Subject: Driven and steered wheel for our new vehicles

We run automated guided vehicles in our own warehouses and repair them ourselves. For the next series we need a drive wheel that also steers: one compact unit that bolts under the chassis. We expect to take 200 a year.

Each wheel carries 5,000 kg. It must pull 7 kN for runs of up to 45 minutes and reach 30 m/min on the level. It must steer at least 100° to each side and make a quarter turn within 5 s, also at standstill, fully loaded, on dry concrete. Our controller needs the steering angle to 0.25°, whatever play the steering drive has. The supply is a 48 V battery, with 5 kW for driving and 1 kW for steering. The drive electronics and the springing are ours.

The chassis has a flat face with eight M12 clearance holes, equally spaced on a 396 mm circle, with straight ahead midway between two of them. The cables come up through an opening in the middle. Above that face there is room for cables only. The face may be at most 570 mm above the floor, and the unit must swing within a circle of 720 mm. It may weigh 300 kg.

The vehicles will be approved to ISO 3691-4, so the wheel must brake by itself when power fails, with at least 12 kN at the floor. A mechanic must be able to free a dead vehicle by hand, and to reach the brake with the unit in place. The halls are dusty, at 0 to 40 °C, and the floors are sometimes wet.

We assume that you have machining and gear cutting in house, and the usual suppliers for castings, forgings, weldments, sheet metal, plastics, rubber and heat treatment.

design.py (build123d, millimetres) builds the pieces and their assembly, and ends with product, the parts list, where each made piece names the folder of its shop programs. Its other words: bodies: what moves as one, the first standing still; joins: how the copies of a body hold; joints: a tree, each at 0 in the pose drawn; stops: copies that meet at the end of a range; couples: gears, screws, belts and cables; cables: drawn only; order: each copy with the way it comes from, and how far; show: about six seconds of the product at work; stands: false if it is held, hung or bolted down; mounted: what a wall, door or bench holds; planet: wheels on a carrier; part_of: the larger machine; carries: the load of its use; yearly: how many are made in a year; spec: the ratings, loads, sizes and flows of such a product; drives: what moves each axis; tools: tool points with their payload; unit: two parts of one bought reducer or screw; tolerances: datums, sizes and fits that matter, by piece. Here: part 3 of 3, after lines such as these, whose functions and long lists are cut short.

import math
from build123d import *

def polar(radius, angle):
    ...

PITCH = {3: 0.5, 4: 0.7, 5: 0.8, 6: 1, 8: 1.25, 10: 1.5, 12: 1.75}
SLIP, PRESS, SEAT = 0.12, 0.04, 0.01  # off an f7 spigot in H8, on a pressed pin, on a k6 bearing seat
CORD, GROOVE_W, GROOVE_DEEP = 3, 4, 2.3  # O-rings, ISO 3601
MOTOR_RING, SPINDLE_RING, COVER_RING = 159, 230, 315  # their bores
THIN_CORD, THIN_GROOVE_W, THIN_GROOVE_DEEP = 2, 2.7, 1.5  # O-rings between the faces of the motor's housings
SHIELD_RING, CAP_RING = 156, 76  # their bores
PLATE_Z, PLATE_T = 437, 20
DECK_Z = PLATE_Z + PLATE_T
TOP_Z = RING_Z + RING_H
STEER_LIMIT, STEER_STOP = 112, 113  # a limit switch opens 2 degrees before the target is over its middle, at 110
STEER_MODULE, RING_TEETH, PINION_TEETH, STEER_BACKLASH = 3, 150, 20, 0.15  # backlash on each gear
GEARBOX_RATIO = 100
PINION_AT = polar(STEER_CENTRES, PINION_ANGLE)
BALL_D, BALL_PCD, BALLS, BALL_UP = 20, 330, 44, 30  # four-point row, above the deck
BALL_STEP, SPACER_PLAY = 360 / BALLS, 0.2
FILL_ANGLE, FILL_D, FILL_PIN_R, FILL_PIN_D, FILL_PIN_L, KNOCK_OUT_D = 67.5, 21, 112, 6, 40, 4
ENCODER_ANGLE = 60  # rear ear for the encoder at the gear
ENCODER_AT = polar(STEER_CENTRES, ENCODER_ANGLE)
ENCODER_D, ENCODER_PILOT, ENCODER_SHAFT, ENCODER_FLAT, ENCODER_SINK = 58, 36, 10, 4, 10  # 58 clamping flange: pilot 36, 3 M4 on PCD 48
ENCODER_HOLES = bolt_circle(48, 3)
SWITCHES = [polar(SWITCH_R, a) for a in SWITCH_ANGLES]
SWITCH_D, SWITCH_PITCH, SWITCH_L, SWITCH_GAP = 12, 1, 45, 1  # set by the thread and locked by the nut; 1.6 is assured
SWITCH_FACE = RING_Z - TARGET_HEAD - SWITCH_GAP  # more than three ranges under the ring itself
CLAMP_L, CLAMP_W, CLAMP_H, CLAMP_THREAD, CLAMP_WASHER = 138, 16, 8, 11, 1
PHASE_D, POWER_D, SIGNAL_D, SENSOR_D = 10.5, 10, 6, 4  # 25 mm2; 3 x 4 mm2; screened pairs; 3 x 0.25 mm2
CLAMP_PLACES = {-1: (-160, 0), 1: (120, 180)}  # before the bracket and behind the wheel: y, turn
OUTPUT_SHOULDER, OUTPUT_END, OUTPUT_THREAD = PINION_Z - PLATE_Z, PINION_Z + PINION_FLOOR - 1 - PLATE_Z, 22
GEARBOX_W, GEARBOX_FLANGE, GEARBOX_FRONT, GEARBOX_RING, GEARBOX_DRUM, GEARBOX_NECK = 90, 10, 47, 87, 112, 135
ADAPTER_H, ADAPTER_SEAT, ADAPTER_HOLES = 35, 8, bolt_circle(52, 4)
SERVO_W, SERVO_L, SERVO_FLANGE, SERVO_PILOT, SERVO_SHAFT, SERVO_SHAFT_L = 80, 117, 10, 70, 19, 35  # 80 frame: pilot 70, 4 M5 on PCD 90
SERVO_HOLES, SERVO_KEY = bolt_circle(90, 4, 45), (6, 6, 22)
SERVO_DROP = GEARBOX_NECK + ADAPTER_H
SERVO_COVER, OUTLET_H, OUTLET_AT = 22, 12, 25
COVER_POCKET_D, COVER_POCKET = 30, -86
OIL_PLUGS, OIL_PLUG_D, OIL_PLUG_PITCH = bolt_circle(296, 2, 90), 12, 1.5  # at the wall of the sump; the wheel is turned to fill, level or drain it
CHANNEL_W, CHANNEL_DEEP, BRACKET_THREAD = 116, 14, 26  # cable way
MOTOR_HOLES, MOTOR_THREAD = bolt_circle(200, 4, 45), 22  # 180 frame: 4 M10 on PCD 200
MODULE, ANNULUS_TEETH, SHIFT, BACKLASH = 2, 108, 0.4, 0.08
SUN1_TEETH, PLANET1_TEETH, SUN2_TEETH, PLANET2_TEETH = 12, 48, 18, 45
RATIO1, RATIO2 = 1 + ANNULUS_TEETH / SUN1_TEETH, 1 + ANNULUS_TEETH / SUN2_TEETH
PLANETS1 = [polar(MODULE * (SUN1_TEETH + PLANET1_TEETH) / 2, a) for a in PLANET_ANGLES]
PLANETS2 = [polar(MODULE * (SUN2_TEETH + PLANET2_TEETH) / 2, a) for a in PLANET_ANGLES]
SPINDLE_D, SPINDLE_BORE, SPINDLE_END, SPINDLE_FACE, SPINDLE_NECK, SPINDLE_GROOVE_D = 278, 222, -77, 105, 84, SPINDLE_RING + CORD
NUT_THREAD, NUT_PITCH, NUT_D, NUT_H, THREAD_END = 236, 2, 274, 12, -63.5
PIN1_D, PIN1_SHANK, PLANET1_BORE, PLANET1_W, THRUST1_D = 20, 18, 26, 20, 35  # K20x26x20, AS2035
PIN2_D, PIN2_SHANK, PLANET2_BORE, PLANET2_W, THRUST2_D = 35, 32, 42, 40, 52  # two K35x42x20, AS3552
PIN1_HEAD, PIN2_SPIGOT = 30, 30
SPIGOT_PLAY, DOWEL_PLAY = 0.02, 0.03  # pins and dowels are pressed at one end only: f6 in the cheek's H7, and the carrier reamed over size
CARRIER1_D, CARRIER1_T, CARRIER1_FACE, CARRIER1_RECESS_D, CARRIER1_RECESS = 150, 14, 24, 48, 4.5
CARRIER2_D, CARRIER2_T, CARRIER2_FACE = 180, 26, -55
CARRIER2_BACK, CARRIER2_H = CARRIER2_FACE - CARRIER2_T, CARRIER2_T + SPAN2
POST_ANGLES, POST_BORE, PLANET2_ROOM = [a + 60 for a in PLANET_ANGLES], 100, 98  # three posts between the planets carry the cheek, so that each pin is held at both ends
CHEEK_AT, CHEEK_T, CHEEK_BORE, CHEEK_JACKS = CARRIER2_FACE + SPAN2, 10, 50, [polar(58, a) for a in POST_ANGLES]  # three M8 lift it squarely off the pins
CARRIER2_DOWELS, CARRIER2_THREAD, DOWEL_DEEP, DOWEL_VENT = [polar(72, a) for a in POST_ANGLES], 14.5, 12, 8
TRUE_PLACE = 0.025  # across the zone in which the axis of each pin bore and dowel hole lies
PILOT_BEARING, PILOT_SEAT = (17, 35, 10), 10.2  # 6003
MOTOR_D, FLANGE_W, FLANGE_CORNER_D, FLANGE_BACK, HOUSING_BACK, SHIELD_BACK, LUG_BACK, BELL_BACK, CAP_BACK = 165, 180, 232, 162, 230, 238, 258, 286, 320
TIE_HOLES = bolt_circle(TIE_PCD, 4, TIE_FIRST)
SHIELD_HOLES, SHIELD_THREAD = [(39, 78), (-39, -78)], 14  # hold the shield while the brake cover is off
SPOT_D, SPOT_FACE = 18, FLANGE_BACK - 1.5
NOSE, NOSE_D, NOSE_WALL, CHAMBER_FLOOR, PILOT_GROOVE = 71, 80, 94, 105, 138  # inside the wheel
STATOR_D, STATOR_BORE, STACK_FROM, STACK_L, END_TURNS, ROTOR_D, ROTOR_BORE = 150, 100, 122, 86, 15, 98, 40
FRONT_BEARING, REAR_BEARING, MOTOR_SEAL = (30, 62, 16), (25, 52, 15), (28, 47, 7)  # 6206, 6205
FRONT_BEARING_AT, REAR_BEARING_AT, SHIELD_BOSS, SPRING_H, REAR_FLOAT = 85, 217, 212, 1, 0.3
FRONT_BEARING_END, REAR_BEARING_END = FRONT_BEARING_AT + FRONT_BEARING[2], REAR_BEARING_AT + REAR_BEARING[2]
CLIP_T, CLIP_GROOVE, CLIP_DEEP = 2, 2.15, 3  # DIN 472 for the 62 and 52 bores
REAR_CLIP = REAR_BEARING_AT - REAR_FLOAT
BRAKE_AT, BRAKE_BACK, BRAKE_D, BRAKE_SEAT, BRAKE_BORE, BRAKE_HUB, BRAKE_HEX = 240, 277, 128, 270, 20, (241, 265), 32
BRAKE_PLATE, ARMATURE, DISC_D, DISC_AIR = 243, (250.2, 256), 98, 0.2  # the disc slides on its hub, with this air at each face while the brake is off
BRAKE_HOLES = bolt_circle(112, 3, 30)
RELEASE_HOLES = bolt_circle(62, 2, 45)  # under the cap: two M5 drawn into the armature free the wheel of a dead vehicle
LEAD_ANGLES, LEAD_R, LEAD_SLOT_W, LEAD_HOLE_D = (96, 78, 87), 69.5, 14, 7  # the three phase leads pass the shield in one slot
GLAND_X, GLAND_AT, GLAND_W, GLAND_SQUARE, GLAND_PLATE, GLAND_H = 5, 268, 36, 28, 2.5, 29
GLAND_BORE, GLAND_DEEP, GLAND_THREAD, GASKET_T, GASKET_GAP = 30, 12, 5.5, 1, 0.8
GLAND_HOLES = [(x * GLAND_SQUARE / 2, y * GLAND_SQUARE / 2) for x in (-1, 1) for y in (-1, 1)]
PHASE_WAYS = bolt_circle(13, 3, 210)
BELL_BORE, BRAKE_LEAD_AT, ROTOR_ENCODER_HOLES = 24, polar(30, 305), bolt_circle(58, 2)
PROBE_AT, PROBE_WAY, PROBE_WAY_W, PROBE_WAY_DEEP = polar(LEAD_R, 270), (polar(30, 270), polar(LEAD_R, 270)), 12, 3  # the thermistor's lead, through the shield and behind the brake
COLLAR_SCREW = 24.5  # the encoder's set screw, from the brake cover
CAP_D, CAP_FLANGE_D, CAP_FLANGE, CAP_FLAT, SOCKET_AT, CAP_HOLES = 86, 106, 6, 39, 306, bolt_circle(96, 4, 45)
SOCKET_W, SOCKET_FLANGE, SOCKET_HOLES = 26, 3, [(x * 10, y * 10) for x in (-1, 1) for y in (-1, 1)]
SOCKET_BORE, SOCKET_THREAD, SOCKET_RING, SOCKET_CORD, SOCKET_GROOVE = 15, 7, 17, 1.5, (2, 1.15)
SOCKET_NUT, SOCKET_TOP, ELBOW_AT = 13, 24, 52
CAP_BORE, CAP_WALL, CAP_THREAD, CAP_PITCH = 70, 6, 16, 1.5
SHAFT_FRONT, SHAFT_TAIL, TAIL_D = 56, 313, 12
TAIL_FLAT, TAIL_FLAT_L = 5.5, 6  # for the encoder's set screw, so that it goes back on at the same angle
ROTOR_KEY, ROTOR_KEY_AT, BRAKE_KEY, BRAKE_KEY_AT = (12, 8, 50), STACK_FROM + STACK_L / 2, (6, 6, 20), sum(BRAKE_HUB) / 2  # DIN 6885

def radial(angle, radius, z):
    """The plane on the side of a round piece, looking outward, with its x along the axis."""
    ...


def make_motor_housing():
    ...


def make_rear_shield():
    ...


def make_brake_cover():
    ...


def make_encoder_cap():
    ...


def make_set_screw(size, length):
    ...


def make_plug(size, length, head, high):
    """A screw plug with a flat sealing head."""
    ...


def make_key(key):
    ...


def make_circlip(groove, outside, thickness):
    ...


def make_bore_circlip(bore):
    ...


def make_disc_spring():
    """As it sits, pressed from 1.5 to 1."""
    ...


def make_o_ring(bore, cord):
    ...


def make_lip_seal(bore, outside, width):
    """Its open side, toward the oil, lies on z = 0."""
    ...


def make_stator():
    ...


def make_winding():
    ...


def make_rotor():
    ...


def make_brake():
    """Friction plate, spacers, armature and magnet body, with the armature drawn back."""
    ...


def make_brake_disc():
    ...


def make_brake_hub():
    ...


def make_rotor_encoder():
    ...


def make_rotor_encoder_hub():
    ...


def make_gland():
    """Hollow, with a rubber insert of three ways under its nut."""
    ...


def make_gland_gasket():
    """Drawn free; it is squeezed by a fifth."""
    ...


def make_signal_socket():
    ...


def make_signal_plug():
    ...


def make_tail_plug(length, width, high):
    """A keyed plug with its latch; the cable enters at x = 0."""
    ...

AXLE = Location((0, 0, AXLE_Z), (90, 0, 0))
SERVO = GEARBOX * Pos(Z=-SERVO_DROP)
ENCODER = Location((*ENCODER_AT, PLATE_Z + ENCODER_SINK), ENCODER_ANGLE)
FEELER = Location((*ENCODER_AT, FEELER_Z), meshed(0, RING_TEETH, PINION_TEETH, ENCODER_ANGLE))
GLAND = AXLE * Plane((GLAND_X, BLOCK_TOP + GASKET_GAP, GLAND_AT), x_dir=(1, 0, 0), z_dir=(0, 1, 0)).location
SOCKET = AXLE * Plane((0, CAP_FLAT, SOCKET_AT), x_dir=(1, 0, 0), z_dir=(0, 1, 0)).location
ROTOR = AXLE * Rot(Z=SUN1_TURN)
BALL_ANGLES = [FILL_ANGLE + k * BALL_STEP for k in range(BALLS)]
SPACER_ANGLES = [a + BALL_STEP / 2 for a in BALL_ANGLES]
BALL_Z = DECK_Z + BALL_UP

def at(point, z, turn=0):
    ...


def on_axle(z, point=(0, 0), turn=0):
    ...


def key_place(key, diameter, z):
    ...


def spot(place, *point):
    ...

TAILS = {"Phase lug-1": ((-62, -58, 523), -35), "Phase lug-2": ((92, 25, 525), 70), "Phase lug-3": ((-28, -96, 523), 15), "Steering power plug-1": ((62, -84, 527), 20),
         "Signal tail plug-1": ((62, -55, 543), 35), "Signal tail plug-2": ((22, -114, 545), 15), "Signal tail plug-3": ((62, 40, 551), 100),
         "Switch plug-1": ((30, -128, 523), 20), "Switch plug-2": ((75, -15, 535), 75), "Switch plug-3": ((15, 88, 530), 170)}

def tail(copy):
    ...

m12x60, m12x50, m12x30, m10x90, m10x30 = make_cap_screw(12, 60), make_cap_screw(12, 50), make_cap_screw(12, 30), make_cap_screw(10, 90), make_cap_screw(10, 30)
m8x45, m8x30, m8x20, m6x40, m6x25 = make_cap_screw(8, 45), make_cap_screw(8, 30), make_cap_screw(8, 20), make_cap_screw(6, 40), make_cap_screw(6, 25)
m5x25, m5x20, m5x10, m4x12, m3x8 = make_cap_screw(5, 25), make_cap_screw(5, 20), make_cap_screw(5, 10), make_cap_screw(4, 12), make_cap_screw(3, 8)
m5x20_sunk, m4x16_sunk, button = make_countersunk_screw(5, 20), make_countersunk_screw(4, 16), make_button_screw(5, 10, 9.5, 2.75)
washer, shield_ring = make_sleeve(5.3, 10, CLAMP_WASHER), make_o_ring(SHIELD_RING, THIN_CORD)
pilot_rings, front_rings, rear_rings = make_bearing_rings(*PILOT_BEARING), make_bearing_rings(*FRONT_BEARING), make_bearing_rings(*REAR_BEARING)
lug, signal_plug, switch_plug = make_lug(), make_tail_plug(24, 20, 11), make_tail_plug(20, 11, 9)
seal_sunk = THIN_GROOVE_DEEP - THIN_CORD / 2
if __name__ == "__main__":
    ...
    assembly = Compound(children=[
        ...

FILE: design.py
        ROTOR * Pos(Z=STACK_FROM) * make_rotor(),  # Traction rotor-1
        AXLE * make_motor_housing(),  # Motor housing-1
        on_axle(PILOT_GROOVE + GROOVE_W / 2) * make_o_ring(MOTOR_RING, CORD),  # Motor O ring-1
        *[on_axle(SPOT_FACE, p) * m10x30 for p in MOTOR_HOLES],  # Motor screw
        on_axle(NOSE) * make_lip_seal(*MOTOR_SEAL),  # Motor seal-1
        on_axle(STACK_FROM) * make_stator(),  # Traction stator-1
        on_axle(STACK_FROM) * make_winding(),  # Traction winding-1
        on_axle(FRONT_BEARING_AT) * front_rings[0],  # Front bearing inner-1
        on_axle(FRONT_BEARING_AT) * front_rings[1],  # Front bearing outer-1
        on_axle(REAR_BEARING_AT) * rear_rings[0],  # Rear bearing inner-1
        on_axle(REAR_BEARING_AT) * rear_rings[1],  # Rear bearing outer-1
        on_axle(REAR_BEARING_END) * make_disc_spring(),  # Disc spring-1
        on_axle(FRONT_BEARING_END) * make_bore_circlip(FRONT_BEARING[1]),  # Front circlip-1
        on_axle(REAR_CLIP - CLIP_T) * make_bore_circlip(REAR_BEARING[1]),  # Rear circlip-1
        AXLE * make_rear_shield(),  # Rear shield-1
        *[on_axle(z - seal_sunk) * shield_ring for z in (HOUSING_BACK, SHIELD_BACK)],  # Shield O ring
        *[on_axle(SHIELD_BACK, p) * m5x20_sunk for p in SHIELD_HOLES],  # Shield screw
        AXLE * make_brake(),  # Brake-1
        ROTOR * make_brake_disc(),  # Brake disc-1
        ROTOR * make_brake_hub(),  # Brake hub-1
        ROTOR * key_place(BRAKE_KEY, BRAKE_BORE, BRAKE_KEY_AT) * make_key(BRAKE_KEY),  # Brake key-1
        ROTOR * Pos(Z=BRAKE_HUB[1]) * make_circlip(19, 23.4, 1.2),  # Brake circlip-1
        *[on_axle(BRAKE_SEAT, p) * m6x40 for p in BRAKE_HOLES],  # Brake screw
        AXLE * make_brake_cover(),  # Brake cover-1
        *[on_axle(LUG_BACK, p) * m8x45 for p in TIE_HOLES],  # Brake cover screw
        on_axle(BELL_BACK) * make_rotor_encoder(),  # Rotor encoder-1
        ROTOR * Pos(Z=BELL_BACK) * make_rotor_encoder_hub(),  # Rotor encoder hub-1
        ROTOR * radial(0, TAIL_FLAT + 3, BELL_BACK + COLLAR_SCREW).location * make_set_screw(3, 3),  # Collar screw-1
        *[on_axle(BELL_BACK + 2, p) * m3x8 for p in ROTOR_ENCODER_HOLES],  # Rotor encoder screw
        on_axle(BELL_BACK - seal_sunk) * make_o_ring(CAP_RING, THIN_CORD),  # Cap O ring-1
        AXLE * make_encoder_cap(),  # Encoder cap-1
        *[on_axle(BELL_BACK + CAP_FLANGE, p) * m4x12 for p in CAP_HOLES],  # Encoder cap screw
        on_axle(CAP_BACK) * make_plug(CAP_THREAD, CAP_WALL, 22, 1.5),  # Cap plug-1
        SOCKET * make_signal_socket(),  # Signal socket-1
        SOCKET * Pos(Z=SOCKET_GROOVE[1] - SOCKET_CORD / 2) * make_o_ring(SOCKET_RING, SOCKET_CORD),  # Socket O ring-1
        *[SOCKET * at(p, SOCKET_FLANGE) * m3x8 for p in SOCKET_HOLES],  # Socket screw
        SOCKET * make_signal_plug(),  # Signal plug-1
        GLAND * Pos(Z=-GASKET_GAP / 2) * make_gland_gasket(),  # Gland gasket-1
        GLAND * make_gland(),  # Gland-1
        *[GLAND * at(p, GLAND_PLATE) * m3x8 for p in GLAND_HOLES],  # Gland screw
        *[tail(f"Phase lug-{k}") * lug for k in (1, 2, 3)],  # Phase lug
        tail("Steering power plug-1") * make_tail_plug(30, 32, 10),  # Steering power plug-1
        *[tail(f"Signal tail plug-{k}") * signal_plug for k in (1, 2, 3)],  # Signal tail plug
        *[tail(f"Switch plug-{k}") * switch_plug for k in (1, 2, 3)],  # Switch plug
    ])


def copies(name, count, first=1):
    return [f"{name}-{k}" for k in range(first, first + count)]


def made(folder, material, finish, **more):
    return {"folder": folder, "material": material, "finish": finish, **more}


def bought(name, finish, material, grams, **more):
    return {"bought": name, "finish": finish, "material": material, "grams": grams, **more}


def screw(standard, finish="blackened steel"):
    return {"bought": standard, "finish": finish}


def thread(size, start, end, male=False, pitch=None):
    return {"male": male, "d": size, "pitch": pitch or PITCH[size], "from": list(start), "to": list(end)}


def tapped(size, points, start, end):
    return [thread(size, (*p, start), (*p, end)) for p in points]


def true_places(points, z, diameter):
    return [{"at": [round(x, 3), round(y, 3), z], "d": diameter, "size": "H7", "position": TRUE_PLACE} for x, y in points]


def put(what, way=None, travel=None, **more):
    step = {"put": [what] if isinstance(what, str) else what, **more}
    return step if way is None else {**step, "from": list(way), "travel": travel}


def hinge(name, on, point, axis, **more):
    return {"name": name, "type": "hinge", "on": on, "moves": name, "at": list(point), "axis": list(axis), **more}


def filled(copy, angle):
    """A ball or spacer goes in through the filling hole and is pushed round the race."""
    return put(copy, (*polar(-1, FILL_ANGLE), 0), 90, turn={"at": [0, 0, BALL_Z], "axis": [0, 0, 1], "angle": round(FILL_ANGLE - angle, 2)})


def last_ball(room=14):
    """It goes in between two spacers, for which the play of the row is pushed aside, both ways."""
    aside = {}
    for side in (-1, 1):
        for n in range(1, room + 1):
            k = side * n // 2 % BALLS + 1
            aside[f"Ball spacer-{k}" if n % 2 else f"Ball-{k}"] = [round(v, 3) for v in (*polar((room + 1 - n) * (SPACER_PLAY - 0.01), FILL_ANGLE + side * (90 + n * BALL_STEP / 2)), 0)]
    return put("Ball-1", (*polar(-1, FILL_ANGLE), 0), 90, aside=aside)


def first_planet_steps(k):
    """A planet is stacked on its pin, and the pin pressed into the carrier."""
    parts = [f"First thrust washer-{k + 3}", f"First needle cage-{k}", f"First planet-{k}", f"First thrust washer-{k}"]
    return [{"group": f"First planet {k}", "steps": [put(f"First pin-{k}"), *[put(part, OUTBOARD, 80) for part in parts]]}, put(f"@First planet {k}", INBOARD, 90)]


def cable(d, finish, steered, loose=(), start=None, end=None):
    """A lead through points on the steered body and on through its loose tail, which ends in a plug or lug."""
    stops = [("steered", Vector(p)) for p in steered] + [("chassis", Vector(p)) for p in loose]
    if isinstance(end, str):
        stops.append(("chassis", Vector(TAILS[end][0])))
        end = (*polar(1, TAILS[end][1]), 0)
    ways = [(b[1] - a[1]).normalized() for a, b in zip(stops, stops[1:])]
    spans = [(b[1] - a[1]).length for a, b in zip(stops, stops[1:])]
    ways = [Vector(start or ways[0]), *[a * q + b * p for a, b, p, q in zip(ways, ways[1:], spans, spans[1:])], Vector(end or ways[-1])]
    return {"d": d, "finish": finish, "through": [[body, [round(v, 1) for v in p], [round(v, 2) for v in way.normalized()]] for (body, p), way in zip(stops, ways)]}


def from_winding(k):
    """A phase lead from the end turns through the shield's slot, and round one bend of three diameters up its way of the gland."""
    bend, (x, y), (across, along) = 3 * PHASE_D, polar(LEAD_R, LEAD_ANGLES[k]), PHASE_WAYS[k]
    start = GLAND_AT - along - bend
    y -= max(BRAKE_AT - start - 1, 0) ** 2 / (2 * bend)  # the foremost has begun to rise where it comes to the brake
    arc = [(x + (GLAND_X + across - x) * (1 - math.cos(math.radians(2 * a))) / 2, y + bend - down, start + on) for a in (0, 30, 60, 90) for down, on in [polar(bend, a)]]
    return [*[spot(AXLE, *p) for p in [(x, y, STACK_FROM + STACK_L + END_TURNS), *arc]], *[spot(GLAND, across, along, up) for up in (15, GLAND_H)]]


def up_the_middle(lane, x, y, side=-1):
    """Through a clamp, along the bracket's channel in its lane, from the motor's side or from behind, and up through the grommet."""
    level, bend, clamp = PLATE_Z - CHANNEL_DEEP / 2, 38, CLAMP_PLACES[side][0]
    held = [(lane, clamp + side * ahead, PLATE_Z - CLAMP_H) for ahead in (CLAMP_W / 2, -CLAMP_W / 2)]
    foot = lane if abs(lane) < 20 else 0.85 * lane
    rise = [(foot, y + side * (bend - up), level + bend - along) for along, up in (polar(bend, a) for a in (0, 22.5, 45, 67.5, 90))]
    return [*held, (lane, clamp - side * 30, level), (foot, y + side * (bend + 8), level), *rise, (x, y, TOP_Z - 10), (x, y, TOP_Z + 3)]


ABOVE, BELOW, INBOARD, OUTBOARD = (0, 0, 1), (0, 0, -1), (0, -1, 0), (0, 1, 0)
BLACK, BLACKENED, STEEL = "black paint", "blackened steel", "steel"
ALLOY, CASE, STRUCTURAL, WROUGHT = "alloy steel 42CrMo4", "case-hardening steel 16MnCr5", "structural steel S355", "aluminium 6061-T6"
GEARBOX_NAME = "heavy-duty planetary gearbox, 90 frame, 100:1 in three stages, 320 Nm, taper rollers for 12 kN radial, splined shaft"
SERVO_NAME = "brushless servo motor, 80 frame, 48 V 1000 W 3000 rpm 3.18 Nm, with encoder"
MOTOR_NAME, BRAKE_NAME = "frameless brushless motor 150 x 86, 48 V 5000 W 2000 rpm 23.9 Nm, with 25 mm2 leads and winding thermistor", "spring-applied brake 46 Nm, 24 V 35 W"
ANGLE_NAME, ROTOR_ENCODER_NAME = "incremental encoder, 58 clamping flange, 1024 lines, 24 V", "hollow-shaft absolute encoder 48 x 12, 17 bit serial, four wires, 5 V"
TAPER_NAME, FRONT_NAME = "taper roller bearing 32948, 240 x 320 x 51", "ball bearing 6206-2RS, 30 x 62 x 16"
STEER_RATIO = RING_TEETH / PINION_TEETH
OUTLET = SERVO * Pos(SERVO_W / 2 + OUTLET_H / 2, 0, OUTLET_AT + 17 - SERVO_L)
SWITCH_END = SWITCH_FACE - SWITCH_L - 6
SHEATH_END = (20, -99, 533)  # of the steering cable, whose three cores go on to its plug

product = {
    "name": "Horizontal steer-and-drive wheel, 5 t",
    "yearly": 200,
    "pieces": {
        "Ring gear": made("ring_gear", ALLOY, BLACKENED),
        "Inner ring": made("inner_ring", ALLOY, BLACKENED),
        "Filling plug": made("filling_plug", ALLOY, STEEL),
        "Top cover": made("top_cover", "mild steel S235", BLACK),
        "Carrier plate": made("carrier_plate", STRUCTURAL, BLACK),
        "Rating plate": made("rating_plate", "aluminium 5052-H32", "aluminium"),
        "Cable clamp": made("cable_clamp", "PA12", "black plastic"),
        "Pinion": made("pinion", CASE, BLACKENED),
        "Pinion washer": made("pinion_washer", "steel C45", BLACKENED),
        "Encoder gear": made("encoder_gear", "acetal (POM)", "black plastic"),
        "Bracket": made("bracket", "ductile iron", BLACK),
        "Spindle": made("spindle", ALLOY, STEEL, threads=[thread(NUT_THREAD, (0, 0, SPINDLE_END + 2), (0, 0, THREAD_END), True, NUT_PITCH)]),
        "Ring nut": made("ring_nut", "steel C45", STEEL, threads=[thread(NUT_THREAD, (0, 0, 0), (0, 0, NUT_H), False, NUT_PITCH)]),
        "Lock washer": made("lock_washer", "steel C45", STEEL),
        "Hub": made("hub", "ductile iron", BLACK),
        "Tread": made("tread", "rubber PU", "#e6ac14 plastic"),
        "Output cover": made("output_cover", STRUCTURAL, BLACK),
        "Second carrier": made("second_carrier", ALLOY, STEEL),
        "Carrier cheek": made("carrier_cheek", "steel C45", STEEL),
        "Second pin": made("second_pin", CASE, STEEL),
        "Second planet": made("second_planet", CASE, STEEL),
        "Second sun": made("second_sun", CASE, STEEL),
        "First carrier": made("first_carrier", ALLOY, STEEL),
        "Carrier washer": made("carrier_washer", "steel C45", STEEL),
        "First pin": made("first_pin", CASE, STEEL),
        "First planet": made("first_planet", CASE, STEEL),
        "First sun": made("first_sun", CASE, STEEL),
        "Motor shaft": made("motor_shaft", ALLOY, STEEL),
        "Motor housing": made("motor_housing", "aluminium A356", BLACK),
        "Rear shield": made("rear_shield", WROUGHT, BLACK),
        "Brake cover": made("brake_cover", WROUGHT, BLACK),
        "Encoder cap": made("encoder_cap", WROUGHT, BLACK),
        "Gearbox head": bought(GEARBOX_NAME, "aluminium", "aluminium", 900),
        "Gearbox body": bought(GEARBOX_NAME, BLACKENED, STEEL, 1700, threads=tapped(5, ADAPTER_HOLES, -GEARBOX_NECK, 14 - GEARBOX_NECK)),
        "Gearbox output": bought(GEARBOX_NAME, STEEL, STEEL, 1600, threads=tapped(8, [(0, 0)], OUTPUT_END, OUTPUT_END - OUTPUT_THREAD)),
        "Gearbox input": bought(GEARBOX_NAME, STEEL, STEEL, 600),
        "Motor adapter": bought("adapter flange, 90 frame to 80 frame", BLACK, "aluminium", 310, threads=tapped(5, SERVO_HOLES, -ADAPTER_H, 14 - ADAPTER_H)),
        "Steering motor": bought(SERVO_NAME, BLACK, "aluminium", 2400),
        "Steering rotor": bought(SERVO_NAME, STEEL, STEEL, 800),
        "Angle encoder": bought(ANGLE_NAME, "aluminium", "aluminium", 250, threads=tapped(4, ENCODER_HOLES, 0, -8)),
        "Angle encoder shaft": bought(ANGLE_NAME, STEEL, "stainless steel", 40),
        "Proximity switch": bought("inductive proximity switch M12x1, flush, 24 V, 2 mm, normally closed", "nickel", "brass", 30, threads=[thread(SWITCH_D, (0, 0, 0), (0, 0, -SWITCH_L), True, SWITCH_PITCH)]),
        "Traction stator": bought(MOTOR_NAME, STEEL, STEEL, 4500),
        "Traction winding": bought(MOTOR_NAME, "copper", "copper", 2400),
        "Traction rotor": bought(MOTOR_NAME, STEEL, STEEL, 3600),
        "Brake": bought(BRAKE_NAME, "zinc steel", STEEL, 2700, threads=tapped(5, RELEASE_HOLES, ARMATURE[1], ARMATURE[0])),
        "Brake disc": bought(BRAKE_NAME, "dark grey paint", "aluminium", 150),
        "Brake hub": bought(BRAKE_NAME, STEEL, STEEL, 105),
        "Rotor encoder": bought(ROTOR_ENCODER_NAME, "green plastic", "aluminium", 70),
        "Rotor encoder hub": bought(ROTOR_ENCODER_NAME, "brass", "brass", 20, threads=[thread(3, (9, 0, COLLAR_SCREW), (TAIL_D / 2, 0, COLLAR_SCREW))]),
        "Taper cone": bought(TAPER_NAME, STEEL, STEEL, 8000),
        "Taper cup": bought(TAPER_NAME, STEEL, STEEL, 2800),
        "Front bearing inner": bought(FRONT_NAME, STEEL, STEEL, 70),
        "Front bearing outer": bought(FRONT_NAME, STEEL, STEEL, 130),
        "Rear bearing inner": {"bought": "BEARING 6205"},
        "Rear bearing outer": {"bought": "BEARING 6205"},
        "Pilot bearing inner": {"bought": "BEARING 6003"},
        "Pilot bearing outer": {"bought": "BEARING 6003"},
        "Disc spring": bought("bearing preload disc spring 51.5 x 35.5 x 0.6, 1.5 free", STEEL, "spring steel", 5, flexible=True),
        "Front circlip": bought("circlip DIN 472 62x2", BLACKENED, "spring steel", 11, flexible=True),
        "Rear circlip": bought("circlip DIN 472 52x2", BLACKENED, "spring steel", 8, flexible=True),
        "First needle cage": bought("needle roller bearing K20x26x20", STEEL, STEEL, 22),
        "Second needle cage": bought("needle roller bearing K35x42x20", STEEL, STEEL, 41),
        "First thrust washer": bought("thrust washer AS2035", STEEL, "spring steel", 5),
        "Second thrust washer": bought("thrust washer AS3552", STEEL, "spring steel", 9),
        "Ball": {"bought": "BALL 20"},
        "Ball spacer": bought("slewing ring spacer for 20 balls", "white plastic", "PA6", 1.5),
        "Slewing seal": bought("slewing ring lip seal strip 17.6 x 4.4, NBR, for a groove 4 wide", "black rubber", "rubber NBR", 80),
        "Hub seal": bought("radial shaft seal 270 x 320 x 16, NBR", "black rubber", "rubber NBR", 520),
        "Motor seal": bought("radial shaft seal 28 x 47 x 7, FKM", "black rubber", "rubber FKM", 14),
        "Spindle O ring": {"bought": f"ORING {SPINDLE_RING}x{CORD}"},
        "Cover O ring": {"bought": f"ORING {COVER_RING}x{CORD}"},
        "Motor O ring": {"bought": f"ORING {MOTOR_RING}x{CORD}"},
        "Shield O ring": {"bought": f"ORING {SHIELD_RING}x{THIN_CORD}"},
        "Cap O ring": {"bought": f"ORING {CAP_RING}x{THIN_CORD}"},
        "Socket O ring": {"bought": f"ORING {SOCKET_RING}x{SOCKET_CORD}"},
        "Gland gasket": bought("flange gasket 36 x 36 x 1, NBR", "black rubber", "rubber NBR", 0.7),
        "Grommet": bought("grommet for an 80 hole, bore 64", "black rubber", "rubber NBR", 36),
        "Grease nipple": bought("flush grease nipple DIN 3405 M6", "brass", "brass", 2, threads=[thread(6, (0, 0, 0), (0, 0, -5), True)]),
        "Breather": bought("breather valve M8", BLACKENED, STEEL, 9, threads=[thread(8, (0, 0, 0), (0, 0, -7), True)]),
        "Oil plug": bought("screw plug DIN 908 M12x1.5 with sealing ring", "zinc steel", STEEL, 14, threads=[thread(OIL_PLUG_D, (0, 0, 0), (0, 0, -12), True, OIL_PLUG_PITCH)]),
        "Cap plug": bought("blanking plug M16x1.5 with sealing ring", "nickel", "brass", 12, threads=[thread(CAP_THREAD, (0, 0, 0), (0, 0, -CAP_WALL), True, CAP_PITCH)]),
        "Gland": bought("flange cable gland, IP65, with a rubber insert for three leads of 10.5", "nickel", "brass", 70),
        "Signal socket": bought("round signal socket, 12 poles, keyed, square flange 26", BLACK, "zinc", 35, threads=[thread(20, (0, 0, SOCKET_TOP), (0, 0, SOCKET_NUT), True, 1)]),
        "Signal plug": bought("round elbow plug, 12 poles, with coupling nut", BLACK, "zinc", 70, threads=[thread(20, (0, 0, SOCKET_NUT), (0, 0, SOCKET_TOP), False, 1)]),
        "Phase lug": bought("cable lug DIN 46235 8-25", "tin", "copper", 16),
        "Steering power plug": bought("flat keyed power plug, 3 poles, 45 A", "black plastic", "PA6", 18),
        "Signal tail plug": bought("keyed signal plug, 12 poles", "black plastic", "PA6", 7),
        "Switch plug": bought("keyed plug, 3 poles", "white plastic", "PA6", 3),
        "Steering motor key": bought("parallel key DIN 6885 A 6x6x22", STEEL, STEEL, 6),
        "Rotor key": bought("parallel key DIN 6885 A 12x8x50", STEEL, STEEL, 36),
        "Brake key": bought("parallel key DIN 6885 A 6x6x20", STEEL, STEEL, 5),
        "Pilot circlip": bought("circlip DIN 471 17x1", BLACKENED, "spring steel", 1, flexible=True),
        "Brake circlip": bought("circlip DIN 471 20x1.2", BLACKENED, "spring steel", 1.3, flexible=True),
        "Stop pin": bought("hardened dowel pin ISO 8734 A 12x36", STEEL, "bearing steel 100Cr6", 32),
        "Plug pin": {"bought": "ISO2338 6x40"},
        "Sun pin": bought("slotted spring pin ISO 8752 5x24", BLACKENED, "spring steel", 2.3),
        "Bracket dowel": {"bought": "ISO2338 12x30"},
        "Carrier dowel": {"bought": "ISO2338 10x24"},
        # Cap screws are class 10.9 or better; every screw and set screw goes in with thread locker, which also seals the threads that go through a wall.
        "Switch nut": screw("ISO4035 M12x1", "nickel"),
        "Target screw": screw("ISO4017 M10x16"),
        "Top cover screw": screw("ISO7380 M5x10"),
        "Cable clamp screw": screw("ISO4762 M5x25"),
        "Cable clamp washer": screw("ISO7089 M5"),
        "Inner ring screw": screw("ISO4762 M12x60"),
        "Spindle screw": screw("ISO4762 M12x50"),
        "Bracket screw": screw("ISO4762 M12x30"),
        "Motor screw": screw("ISO4762 M10x30"),
        "Carrier screw": screw("ISO4762 M10x90"),
        "Brake cover screw": screw("ISO4762 M8x45"),
        "Cover screw": screw("ISO4762 M8x30"),
        "Pinion screw": screw("ISO4762 M8x20", "zinc steel"),
        "Brake screw": screw("ISO4762 M6x40"),
        "Gearbox screw": screw("ISO4762 M6x25"),
        "Adapter screw": screw("ISO4762 M5x20"),
        "Steering motor screw": screw("ISO4762 M5x20"),
        "Encoder cap screw": screw("ISO4762 M4x12"),
        "Rotor encoder screw": screw("ISO4762 M3x8"),
        "Gland screw": screw("ISO4762 M3x8", "zinc steel"),
        "Socket screw": screw("ISO4762 M3x8"),
        "Shield screw": screw("ISO10642 M5x20"),
        "Carrier washer screw": screw("ISO10642 M5x16"),
        "Angle encoder screw": screw("ISO10642 M4x16"),
        "Ring nut screw": screw("ISO4762 M5x10"),
        "Encoder gear screw": screw("ISO4026 M4x10"),
        "Collar screw": screw("ISO4026 M3x3"),
    },
    "bodies": {
        "chassis": ["Ring gear-1", "Stop pin-1", "Target screw-1", *TAILS],  # the lugs and plugs lie loose on top until they are connected in the vehicle

        "steered": ["Inner ring-1", *copies("Ball", BALLS), *copies("Ball spacer", BALLS), "Filling plug-1", "Plug pin-1", *copies("Slewing seal", 2), *copies("Grease nipple", 2),
                    *copies("Inner ring screw", 8), "Top cover-1", "Grommet-1", *copies("Top cover screw", 4), "Carrier plate-1", "Rating plate-1", *copies("Bracket screw", 8), *copies("Bracket dowel", 2),
                    *copies("Proximity switch", 3), *copies("Switch nut", 3), *copies("Cable clamp", 4), *copies("Cable clamp washer", 4), *copies("Cable clamp screw", 4), "Gearbox head-1", "Gearbox body-1", *copies("Gearbox screw", 4),
                    "Motor adapter-1", *copies("Adapter screw", 4), "Steering motor-1", *copies("Steering motor screw", 4), "Angle encoder-1", *copies("Angle encoder screw", 3), "Bracket-1", "Breather-1",
                    "Spindle-1", "Spindle O ring-1", *copies("Spindle screw", 12), *copies("Taper cone", 2), "Lock washer-1", "Ring nut-1", *copies("Ring nut screw", 3), "Motor housing-1", "Motor O ring-1",
                    *copies("Motor screw", 4), "Motor seal-1", "Traction stator-1", "Traction winding-1", "Front bearing outer-1", "Rear bearing outer-1", "Front circlip-1", "Rear circlip-1", "Disc spring-1", "Rear shield-1",
                    *copies("Shield O ring", 2), *copies("Shield screw", 2), "Brake-1", *copies("Brake screw", 3), "Brake cover-1", *copies("Brake cover screw", 4), "Rotor encoder-1", *copies("Rotor encoder screw", 2), "Encoder cap-1",
                    *copies("Encoder cap screw", 4), "Cap O ring-1", "Cap plug-1", "Signal socket-1", "Socket O ring-1", *copies("Socket screw", 4), "Signal plug-1", "Gland gasket-1", "Gland-1", *copies("Gland screw", 4)],
        "pinion": ["Gearbox output-1", "Pinion-1", "Pinion washer-1", "Pinion screw-1"],
        "steering rotor": ["Steering rotor-1", "Steering motor key-1", "Gearbox input-1"],
        "encoder gear": ["Angle encoder shaft-1", "Encoder gear-1", "Encoder gear screw-1"],
        "wheel": ["Hub-1", "Tread-1", *copies("Taper cup", 2), "Hub seal-1", "Output cover-1", "Cover O ring-1", *copies("Cover screw", 16), *copies("Oil plug", 2), "Second carrier-1", "Carrier cheek-1",
                  *copies("Carrier screw", 6), *copies("Carrier dowel", 3), *copies("Second pin", 3), *copies("Second needle cage", 6), *copies("Second thrust washer", 6), "Pilot bearing outer-1"],
        "first carrier": ["Second sun-1", "First carrier-1", "Carrier washer-1", "Carrier washer screw-1", "Pilot bearing inner-1", "Pilot circlip-1", *copies("First pin", 3), *copies("First needle cage", 3), *copies("First thrust washer", 6)],
        "traction rotor": ["Motor shaft-1", "First sun-1", "Sun pin-1", "Rotor key-1", "Traction rotor-1", "Front bearing inner-1", "Rear bearing inner-1", "Brake disc-1", "Brake hub-1", "Brake key-1", "Brake circlip-1", "Rotor encoder hub-1", "Collar screw-1"],
        **{f"{stage.lower()} planet {k}": [f"{stage} planet-{k}"] for stage in ("First", "Second") for k in (1, 2, 3)},
    },
    "joins": [
        ["Stop pin-1", "Ring gear-1", "press"], ["Plug pin-1", "Inner ring-1", "press"], *[[seal, "Inner ring-1", "press"] for seal in copies("Slewing seal", 2)],
        ["Grommet-1", "Top cover-1", "snap"], ["Rating plate-1", "Carrier plate-1", "glue"], *[[pin, "Bracket-1", "press"] for pin in copies("Bracket dowel", 2)],
        ["Tread-1", "Hub-1", "overmould"],  # bonded by the primer, and keyed in the rim's grooves
        *[[part, "Hub-1", "press"] for part in (*copies("Taper cup", 2), "Hub seal-1")], *[[pin, "Output cover-1", "press"] for pin in copies("Carrier dowel", 3)],
        *[[pin, "Second carrier-1", "press"] for pin in copies("Second pin", 3)], *[[pin, "First carrier-1", "press"] for pin in copies("First pin", 3)],
        ["Pilot bearing inner-1", "Second sun-1", "press"], ["Pilot circlip-1", "Second sun-1", "snap"],
        *[[part, "Motor shaft-1", "press"] for part in ("First sun-1", "Sun pin-1", "Traction rotor-1", "Front bearing inner-1", "Rear bearing inner-1")],
        ["Brake circlip-1", "Motor shaft-1", "snap"], ["Front circlip-1", "Motor housing-1", "snap"], ["Rear circlip-1", "Rear shield-1", "snap"],
        ["Traction stator-1", "Motor housing-1", "press"],  # shrunk into the heated housing
        ["Motor seal-1", "Motor housing-1", "press"],
    ],
    "joints": [
        {**hinge("steering", "chassis", (0, 0, BALL_Z), ABOVE, range=[-STEER_STOP, STEER_STOP]), "moves": "steered"},
        hinge("pinion", "steered", (*PINION_AT, PLATE_Z), ABOVE),
        hinge("steering rotor", "steered", (*PINION_AT, PLATE_Z - SERVO_DROP), ABOVE),
        hinge("encoder gear", "steered", (*ENCODER_AT, DECK_Z), ABOVE),
        hinge("wheel", "steered", spot(AXLE, 0, 0, 0), OUTBOARD),
        hinge("first carrier", "steered", spot(AXLE, 0, 0, CARRIER2_BACK + 5), OUTBOARD),
        hinge("traction rotor", "steered", spot(AXLE, 0, 0, ROTOR_KEY_AT), OUTBOARD),
        *[hinge(f"second planet {k}", "wheel", spot(AXLE, *p, CARRIER2_FACE + PLANET2_W / 2), OUTBOARD) for k, p in enumerate(PLANETS2, 1)],
        *[hinge(f"first planet {k}", "first carrier", spot(AXLE, *p, CARRIER1_FACE + PLANET1_W / 2), OUTBOARD) for k, p in enumerate(PLANETS1, 1)],
    ],
    "stops": [{"joint": "steering", "at": side * STEER_STOP, "between": ["Stop pin-1", "Carrier plate-1"]} for side in (-1, 1)],
    "couples": [
        {"follows": "pinion", "drive": "steering", "ratio": STEER_RATIO, "between": ["Pinion-1", "Ring gear-1"]},
        {"follows": "encoder gear", "drive": "steering", "ratio": STEER_RATIO, "between": ["Encoder gear-1", "Ring gear-1"]},
        {"follows": "steering rotor", "drive": "pinion", "ratio": GEARBOX_RATIO, "between": ["Gearbox input-1", "Gearbox output-1"], "unit": True},
        *[{"follows": f"second planet {k}", "drive": "wheel", "ratio": -ANNULUS_TEETH / PLANET2_TEETH, "between": [f"Second planet-{k}", "Spindle-1"], "planet": True} for k in (1, 2, 3)],
        {"follows": "first carrier", "drive": "wheel", "ratio": RATIO2, "between": ["Second sun-1", "Second planet-1"], "planet": True},
        *[{"follows": f"first planet {k}", "drive": "first carrier", "ratio": -ANNULUS_TEETH / PLANET1_TEETH, "between": [f"First planet-{k}", "Spindle-1"], "planet": True} for k in (1, 2, 3)],
        {"follows": "traction rotor", "drive": "first carrier", "ratio": RATIO1, "between": ["First sun-1", "First planet-1"], "planet": True},
    ],
    # Each set of pin bores and dowel holes is finished in one set-up on the machining centre and held to its true places, so that any cheek and any cover fits any carrier.
    "tolerances": {
        "Second carrier": {"general": "ISO 2768-mK", "datums": [[*polar(PILOT_BEARING[1], POST_ANGLES[0]), 0], [CARRIER2_D / 2 - SLIP / 2, 0, 1]],
                           "features": true_places(PLANETS2, CARRIER2_T / 2, PIN2_SHANK) + true_places(CARRIER2_DOWELS, DOWEL_DEEP / 2, 10 + DOWEL_PLAY)},
        "Carrier cheek": {"general": "ISO 2768-mK", "datums": [[*polar(CHEEK_BORE, 0), 0]], "features": true_places(PLANETS2, CHEEK_T / 2, PIN2_SPIGOT)},
        "Output cover": {"general": "ISO 2768-mK", "datums": [[COVER_POCKET_D, 0, CARRIER2_BACK], [CARRIER2_D / 2, 0, CARRIER2_BACK + 1]],
                         "features": true_places(CARRIER2_DOWELS, CARRIER2_BACK - DOWEL_DEEP / 2, 10)},
    },
    "drives": [
        {"joint": "steering", "by": ["Steering motor-1", "Steering rotor-1"], "rated": 2100, "peak": 2385, "speed": 24},  # 3.18 N m x 750, less losses; the peak is at the drive's limit of 28 A: 318 N m out of the gearbox
        {"joint": "wheel", "by": ["Traction stator-1", "Traction rotor-1"], "rated": 1590, "peak": 3180, "speed": 171, "brake": True},  # 23.9 N m x 70, less losses; twice that for some seconds, to start
    ],
    "tools": [{"on": "Ring gear-1", "at": [0, 0, TOP_Z], "payload_kg": 5000}],
    # Supply: the vehicle's 48 V battery, 150 A and 280 A for some seconds, through its fuses and main contactor; 24 V, 2 A and 5 V, 0.4 A from its two servo drives.
    # Traction motor: traction drive, 125 A and 250 A to start; the winding's own three 25 mm2 leads, which run without a joint through the gland to their lugs.
    # With the gland's nut slackened, the brake cover draws back along them.
    # Brake, 24 V 1.5 A, rotor encoder and winding thermistor: the traction drive's brake output and feedback input; a lead each to the socket, then the signal cable from the elbow plug.
    # That has eight cores: a pair for the brake in a screen of its own, two pairs for the encoder and one for the thermistor. With both screens they take ten of the twelve poles.
    # Steering motor: steering drive, 25 A and 28 A at most; the 3 x 4 mm2 cable. Its encoder: that drive's feedback input; the thin cable beside it.
    # Angle encoder: the vehicle's controller, 24 V, zeroed at the home switch. Limit and home switches: the steering drive's inputs, 24 V; one cable each.
    # The vehicle's stop button opens the main contactor and the brake output, so the springs stop the wheel.
    "cables": [
        cable(PHASE_D, "#f0c814 rubber", [*from_winding(0), (-2, -268, 367), (-6, -249, 405), (-9, -212, 426), *up_the_middle(-10, -11, -12)],
              [(-22, -3, 551), (-55, 25, 555), (-100, 50, 533), (-146, 52, 525), (-173, 15, 524), (-152, -26, 524), (-105, -36, 523)], INBOARD, "Phase lug-1"),
        cable(PHASE_D, "#e2451c rubber", [*from_winding(2), (5, -258, 365), (4, -242, 402), (3, -209, 425), *up_the_middle(3, 0, -17)],
              [(0, -4, 557), (-8, 34, 571), (-52, 66, 565), (-106, 46, 560), (-134, -6, 555), (-110, -54, 548), (-62, -97, 538), (-14, -119, 527), (26, -101, 520), (48, -64, 520), (72, -25, 523)], INBOARD, "Phase lug-2"),
        cable(PHASE_D, "#5a82e6 rubber", [*from_winding(1), (11, -268, 367), (14, -249, 405), (16, -212, 426), *up_the_middle(16, 11, -12)],
              [(14, 2, 551), (10, 45, 557), (-20, 80, 546), (-66, 86, 541), (-116, 64, 544), (-145, 12, 545), (-133, -50, 538), (-103, -82, 529), (-66, -99, 524)], INBOARD, "Phase lug-3"),
        cable(SIGNAL_D, "black rubber", [spot(SOCKET, 40, 0, ELBOW_AT), (53, -304, 308), (55, -302, 326), (50, -295, 358), (46, -276, 392), (39, -243, 415), (32, -205, 427), *up_the_middle(29, 19, -2)],
              [(24, 6, 550), (15, 22, 577), (-15, 32, 583), (-60, 28, 592), (-92, -5, 595), (-92, -80, 581), (-40, -100, 562), (15, -84, 548)], (1, 0, 0), "Signal tail plug-1"),
        cable(POWER_D, "black rubber", [spot(OUTLET, 0, -6, 0), (-137, -245, 226), (-108, -252, 263), (-79, -244, 298), (-61, -229, 341), (-52, -222, 384), (-44, -203, 418), *up_the_middle(-40, -20, -2)],
              [(-22, 8, 551), (-42, 40, 575), (-85, 45, 573), (-118, 10, 565), (-98, -48, 561), (-46, -88, 550), (-5, -100, 537), SHEATH_END], ABOVE),
        *[cable(3.6, colour, [], [spot(Location(SHEATH_END), 0, side * 2.6, -abs(side) * 3 + 2), spot(tail("Steering power plug-1"), 0, side * 9, 0)], (1, 0, -0.2), tuple(tail("Steering power plug-1").x_axis.direction))
          for side, colour in ((1, "#f0c814 rubber"), (0, "#5a82e6 rubber"), (-1, "#e2451c rubber"))],
        cable(SIGNAL_D, "black rubber", [spot(OUTLET, 0, 7, 0), (-126, -236, 218), (-99, -246, 253), (-64, -242, 297), (-30, -224, 337), (-22, -213, 376), (-22, -203, 417), *up_the_middle(-23, -9, 0)],
              [(-2, -4, 553), (22, -15, 567), (36, -50, 561), (20, -100, 557), (-35, -118, 563), (-85, -90, 589), (-90, -30, 599), (-50, 8, 599), (0, 16, 585), (42, -20, 565), (36, -66, 563), (-5, -70, 564),
               (-36, -88, 561), (-18, -117, 548)], ABOVE, "Signal tail plug-2"),
        cable(SIGNAL_D, "black rubber", [spot(ENCODER, 0, ENCODER_D / 2 + 14, -32), (68, 243, 416), (42, 212, 424), (26, 168, 428), *up_the_middle(23, 9, 10, 1)],
              [(6, 20, 553), (-25, 52, 577), (-80, 60, 581), (-118, 22, 577), (-104, -30, 573), (-60, -70, 558), (-8, -92, 550), (48, -72, 555), (80, -15, 551)], (*polar(1, ENCODER_ANGLE + 90), 0), "Signal tail plug-3"),
        cable(SENSOR_D, "black rubber", [(*SWITCHES[0], SWITCH_END), (-73, -204, 392), (-72, -215, 388), (-71, -227, 393), (-69, -230, 408), (-63, -220, 422), (-54, -198, 429), *up_the_middle(-51, -22, 8)],
              [(-32, 14, 543), (-75, 32, 545), (-128, 44, 537), (-156, 12, 538), (-143, -34, 533), (-108, -64, 526), (-70, -108, 520), (-15, -134, 520)], BELOW, "Switch plug-1"),
        cable(SENSOR_D, "black rubber", [(*SWITCHES[1], SWITCH_END), (213, 13, 389), (210, 27, 384), (204, 55, 399), (182, 112, 424), (132, 162, 429), (82, 172, 429), (56, 156, 429), *up_the_middle(51, 17, 16, 1)],
              [(20, 10, 539), (26, -18, 543), (48, -42, 537)], BELOW, "Switch plug-2"),
        cable(SENSOR_D, "black rubber", [(*SWITCHES[2], SWITCH_END), (-83, 193, 392), (-72, 189, 387), (-61, 185, 393), (-55, 181, 408), (-49, 173, 422), (-42, 155, 429), *up_the_middle(-40, -6, 16, 1)],
              [(2, 22, 539), (30, 34, 539), (56, 58, 533), (46, 82, 531)], BELOW, "Switch plug-3"),
        cable(4, "black rubber", [spot(AXLE, *BRAKE_LEAD_AT, BRAKE_BACK), spot(AXLE, *BRAKE_LEAD_AT, BELL_BACK + 2), spot(AXLE, 25, -16, 301), spot(AXLE, 29, 2, 305), spot(AXLE, 22, 20, 305), spot(SOCKET, 0, 0, -4)], start=INBOARD),
        cable(2, "white rubber", [spot(AXLE, *PROBE_AT, STACK_FROM + STACK_L + END_TURNS), spot(AXLE, *PROBE_AT, BRAKE_AT), spot(AXLE, 0, -72, 262), spot(AXLE, 0, -72, 271), spot(AXLE, 0, -70, 276.5), spot(AXLE, 0, -64, 279),
                                  spot(AXLE, 0, -50, 279), spot(AXLE, 0, -37, 279), spot(AXLE, 0, -32, 281), spot(AXLE, 0, -30, 287), spot(AXLE, -12, -27, 301), spot(AXLE, -29, 0, 305), spot(AXLE, -22, 20, 305),
                                  spot(SOCKET, 0, 0, -4)], start=INBOARD),
        # The encoder's lead lies round its case like the other two, so that the socket is wired outside the cap, and the cap hangs aside while the brake is released by hand
        cable(4, "grey rubber", [spot(AXLE, -10, -22, 295), spot(AXLE, -24, -16, 295), spot(AXLE, -30, 0, 296), spot(AXLE, -23, 19, 298), spot(SOCKET, 0, 0, -4)]),
    ],
    "order": [
        put("Bracket-1"),
        put("Spindle O ring-1", OUTBOARD, 190), put("Spindle-1", OUTBOARD, 200), put(copies("Spindle screw", 12), INBOARD, 70),
        {"group": "wheel", "steps": [put("Hub-1"), put("Tread-1", in_place="poured"), put("Taper cup-1", INBOARD, 80), put("Taper cup-2", OUTBOARD, 80), put("Taper cone-1", INBOARD, 80), put("Hub seal-1", INBOARD, 25)]},
        put("@wheel", OUTBOARD, 200), put("Taper cone-2", OUTBOARD, 90), put("Lock washer-1", OUTBOARD, 40), put("Ring nut-1", OUTBOARD, 40), put(copies("Ring nut screw", 3), OUTBOARD, 30),
        {"group": "gear train", "steps": [
            put("Second carrier-1"), put(copies("Second pin", 3), INBOARD, 70), put("Second sun-1", INBOARD, 80), put(["Pilot bearing inner-1", "Pilot bearing outer-1"], OUTBOARD, 20), put("Pilot circlip-1", OUTBOARD, 10),
            *[put(copies(f"Second {part}", 3, first), INBOARD, 80) for part, first in (("thrust washer", 1), ("needle cage", 1), ("needle cage", 4), ("planet", 1), ("thrust washer", 4))],
            put("Carrier cheek-1", INBOARD, 40),
            {"group": "cover", "steps": [put("Output cover-1"), put(copies("Carrier dowel", 3), INBOARD, 20)]},
            put("@cover", OUTBOARD, 25), put(copies("Carrier screw", 6), INBOARD, 100),
            {"group": "first stage", "steps": [put("First carrier-1"), put("Carrier washer-1", INBOARD, 10), *[step for k in (1, 2, 3) for step in first_planet_steps(k)]]},
            put("@first stage", INBOARD, 20), put("Carrier washer screw-1", INBOARD, 50), put("Cover O ring-1", INBOARD, 20)]},
        put("@gear train", OUTBOARD, 150),  # the cover is rocked until each set of planets finds the ring's teeth
        put(copies("Cover screw", 16), OUTBOARD, 40), put(copies("Oil plug", 2), OUTBOARD, 20),
        {"group": "traction motor", "steps": [
            put("Motor housing-1"), put(["Front bearing inner-1", "Front bearing outer-1"], INBOARD, 150), put("Front circlip-1", INBOARD, 135), put(["Traction stator-1", "Traction winding-1"], INBOARD, 130),
            {"group": "rotor", "steps": [
                put("Motor shaft-1"), put(["Rotor key-1"], tuple(ROTOR.x_axis.direction), 15), put("Traction rotor-1", INBOARD, 190)]},
            put("@rotor", INBOARD, 230), put("Motor seal-1", OUTBOARD, 30), put("First sun-1", OUTBOARD, 25), put("Sun pin-1", tuple(ROTOR.x_axis.direction), 30),
            {"group": "shield", "steps": [put("Rear shield-1"), put("Disc spring-1", OUTBOARD, 25), put(["Rear bearing inner-1", "Rear bearing outer-1"], OUTBOARD, 25), put("Rear circlip-1", OUTBOARD, 10)]},
            put("Shield O ring-1", INBOARD, 90), put("@shield", INBOARD, 105), put(copies("Shield screw", 2), INBOARD, 25), put("Brake key-1", tuple(ROTOR.x_axis.direction), 10),
            put(["Brake-1", "Brake disc-1", "Brake hub-1"], INBOARD, 80), put(copies("Brake screw", 3), INBOARD, 50), put("Brake circlip-1", INBOARD, 50),
            put("Shield O ring-2", INBOARD, 80), put("Brake cover-1", INBOARD, 80), put(copies("Brake cover screw", 4), INBOARD, 50),
            put(["Rotor encoder-1", "Rotor encoder hub-1"], INBOARD, 30), put(copies("Rotor encoder screw", 2), INBOARD, 25), put("Collar screw-1", tuple(ROTOR.x_axis.direction), 6),
            put("Cap O ring-1", INBOARD, 30), put("Encoder cap-1", INBOARD, 30), put(copies("Encoder cap screw", 4), INBOARD, 45), put("Cap plug-1", INBOARD, 10),
            {"group": "socket", "steps": [put("Signal socket-1"), put("Socket O ring-1", BELOW, 8)]},
            put("@socket", ABOVE, 10), put(copies("Socket screw", 4), ABOVE, 30),
            put("Gland gasket-1", ABOVE, 10), put("Gland-1", ABOVE, 10), put(copies("Gland screw", 4), ABOVE, 12), put("Motor O ring-1", OUTBOARD, 70)]},
        put("Breather-1", INBOARD, 12), put("@traction motor", INBOARD, 150),  # the wheel is rocked until the sun finds its planets
        put(copies("Motor screw", 4), INBOARD, 40), put("Signal plug-1", ABOVE, 15),
        put(copies("Bracket dowel", 2), ABOVE, 20),
        {"group": "deck", "steps": [
            put("Carrier plate-1"), put("Rating plate-1", ABOVE, 5),
            put(["Angle encoder-1", "Angle encoder shaft-1"], BELOW, 50), put(copies("Angle encoder screw", 3), ABOVE, 20), put(copies("Proximity switch", 3), BELOW, 25), put(copies("Switch nut", 3), BELOW, 45),
            put(["Gearbox head-1", "Gearbox body-1", "Gearbox output-1", "Gearbox input-1"], BELOW, 50), put(copies("Gearbox screw", 4), BELOW, 30),
            put("Motor adapter-1", BELOW, 35), put(copies("Adapter screw", 4), BELOW, 45),
            {"group": "steering motor", "steps": [put(["Steering motor-1", "Steering rotor-1"]), put("Steering motor key-1", tuple(SERVO.x_axis.direction), 10)]},
            put("@steering motor", BELOW, 40), put(copies("Steering motor screw", 4), BELOW, 25)]},
        put("@deck", ABOVE, 300),  # all leads are laid in the open channel before the deck comes down, with their tails standing up through its bore
        put(copies("Bracket screw", 8), ABOVE, 45),
        {"group": "slewing bearing", "steps": [
            put("Inner ring-1"), put("Ring gear-1", ABOVE, 60),
            *[step for k in range(BALLS - 1, 0, -1) for step in (filled(f"Ball-{k + 1}", BALL_ANGLES[k]), filled(f"Ball spacer-{k}", SPACER_ANGLES[k - 1]))],
            filled(f"Ball spacer-{BALLS}", SPACER_ANGLES[-1] - 360), last_ball(),
            put("Filling plug-1", (*polar(-1, FILL_ANGLE), 0), 75), put("Plug pin-1", ABOVE, 45),
            *[put(seal, in_place="wound") for seal in copies("Slewing seal", 2)],  # each strip is pushed into its groove all the way round
            put(copies("Grease nipple", 2), ABOVE, 8), put("Stop pin-1", BELOW, 30), put("Target screw-1", BELOW, 15)]},
        put("@slewing bearing", ABOVE, 40), put(copies("Inner ring screw", 8), ABOVE, 80),
        put("Pinion-1", ABOVE, 65), put("Pinion washer-1", ABOVE, 15), put("Pinion screw-1", ABOVE, 30),
        put("Encoder gear-1", ABOVE, 55), put("Encoder gear screw-1", tuple(FEELER.x_axis.direction), 12),
        put(copies("Cable clamp", 2), BELOW, 20), put(copies("Cable clamp", 2, 3), BELOW, 20), put(copies("Cable clamp washer", 4), BELOW, 10), put(copies("Cable clamp screw", 4), BELOW, 30),
        {"group": "top cover", "steps": [put("Top cover-1"), put("Grommet-1", ABOVE, 12)]},
        put("@top cover", ABOVE, 12), put(copies("Top cover screw", 4), ABOVE, 15), put(list(TAILS), ABOVE, 30),  # they come on their cables, through the grommet
    ],
    "show": [
        {"move": {"wheel": 100}, "seconds": 0.6, "steady": True},
        {"move": {"steering": -58, "wheel": 520}, "seconds": 2.5},
        {"move": {"steering": 58, "wheel": 1350}, "seconds": 4.9},
    ],
    "carries": [{"on": ["Tread-1"], "newtons": 49000, "way": [0, 0, 1]}],
    "stands": False,
    "mounted": ["Ring gear-1"],
    "part_of": "automated guided vehicle",
    "spec": {
        "grams": 250000,
        "volts": 48,
        "watts": 6000,
        "mates": [["Ring gear-1", "PCD 396"]],
        "loads": [{"joint": "wheel", "newton_metres": 1673}, {"joint": "steering", "newton_metres": 2385}],
    },
}
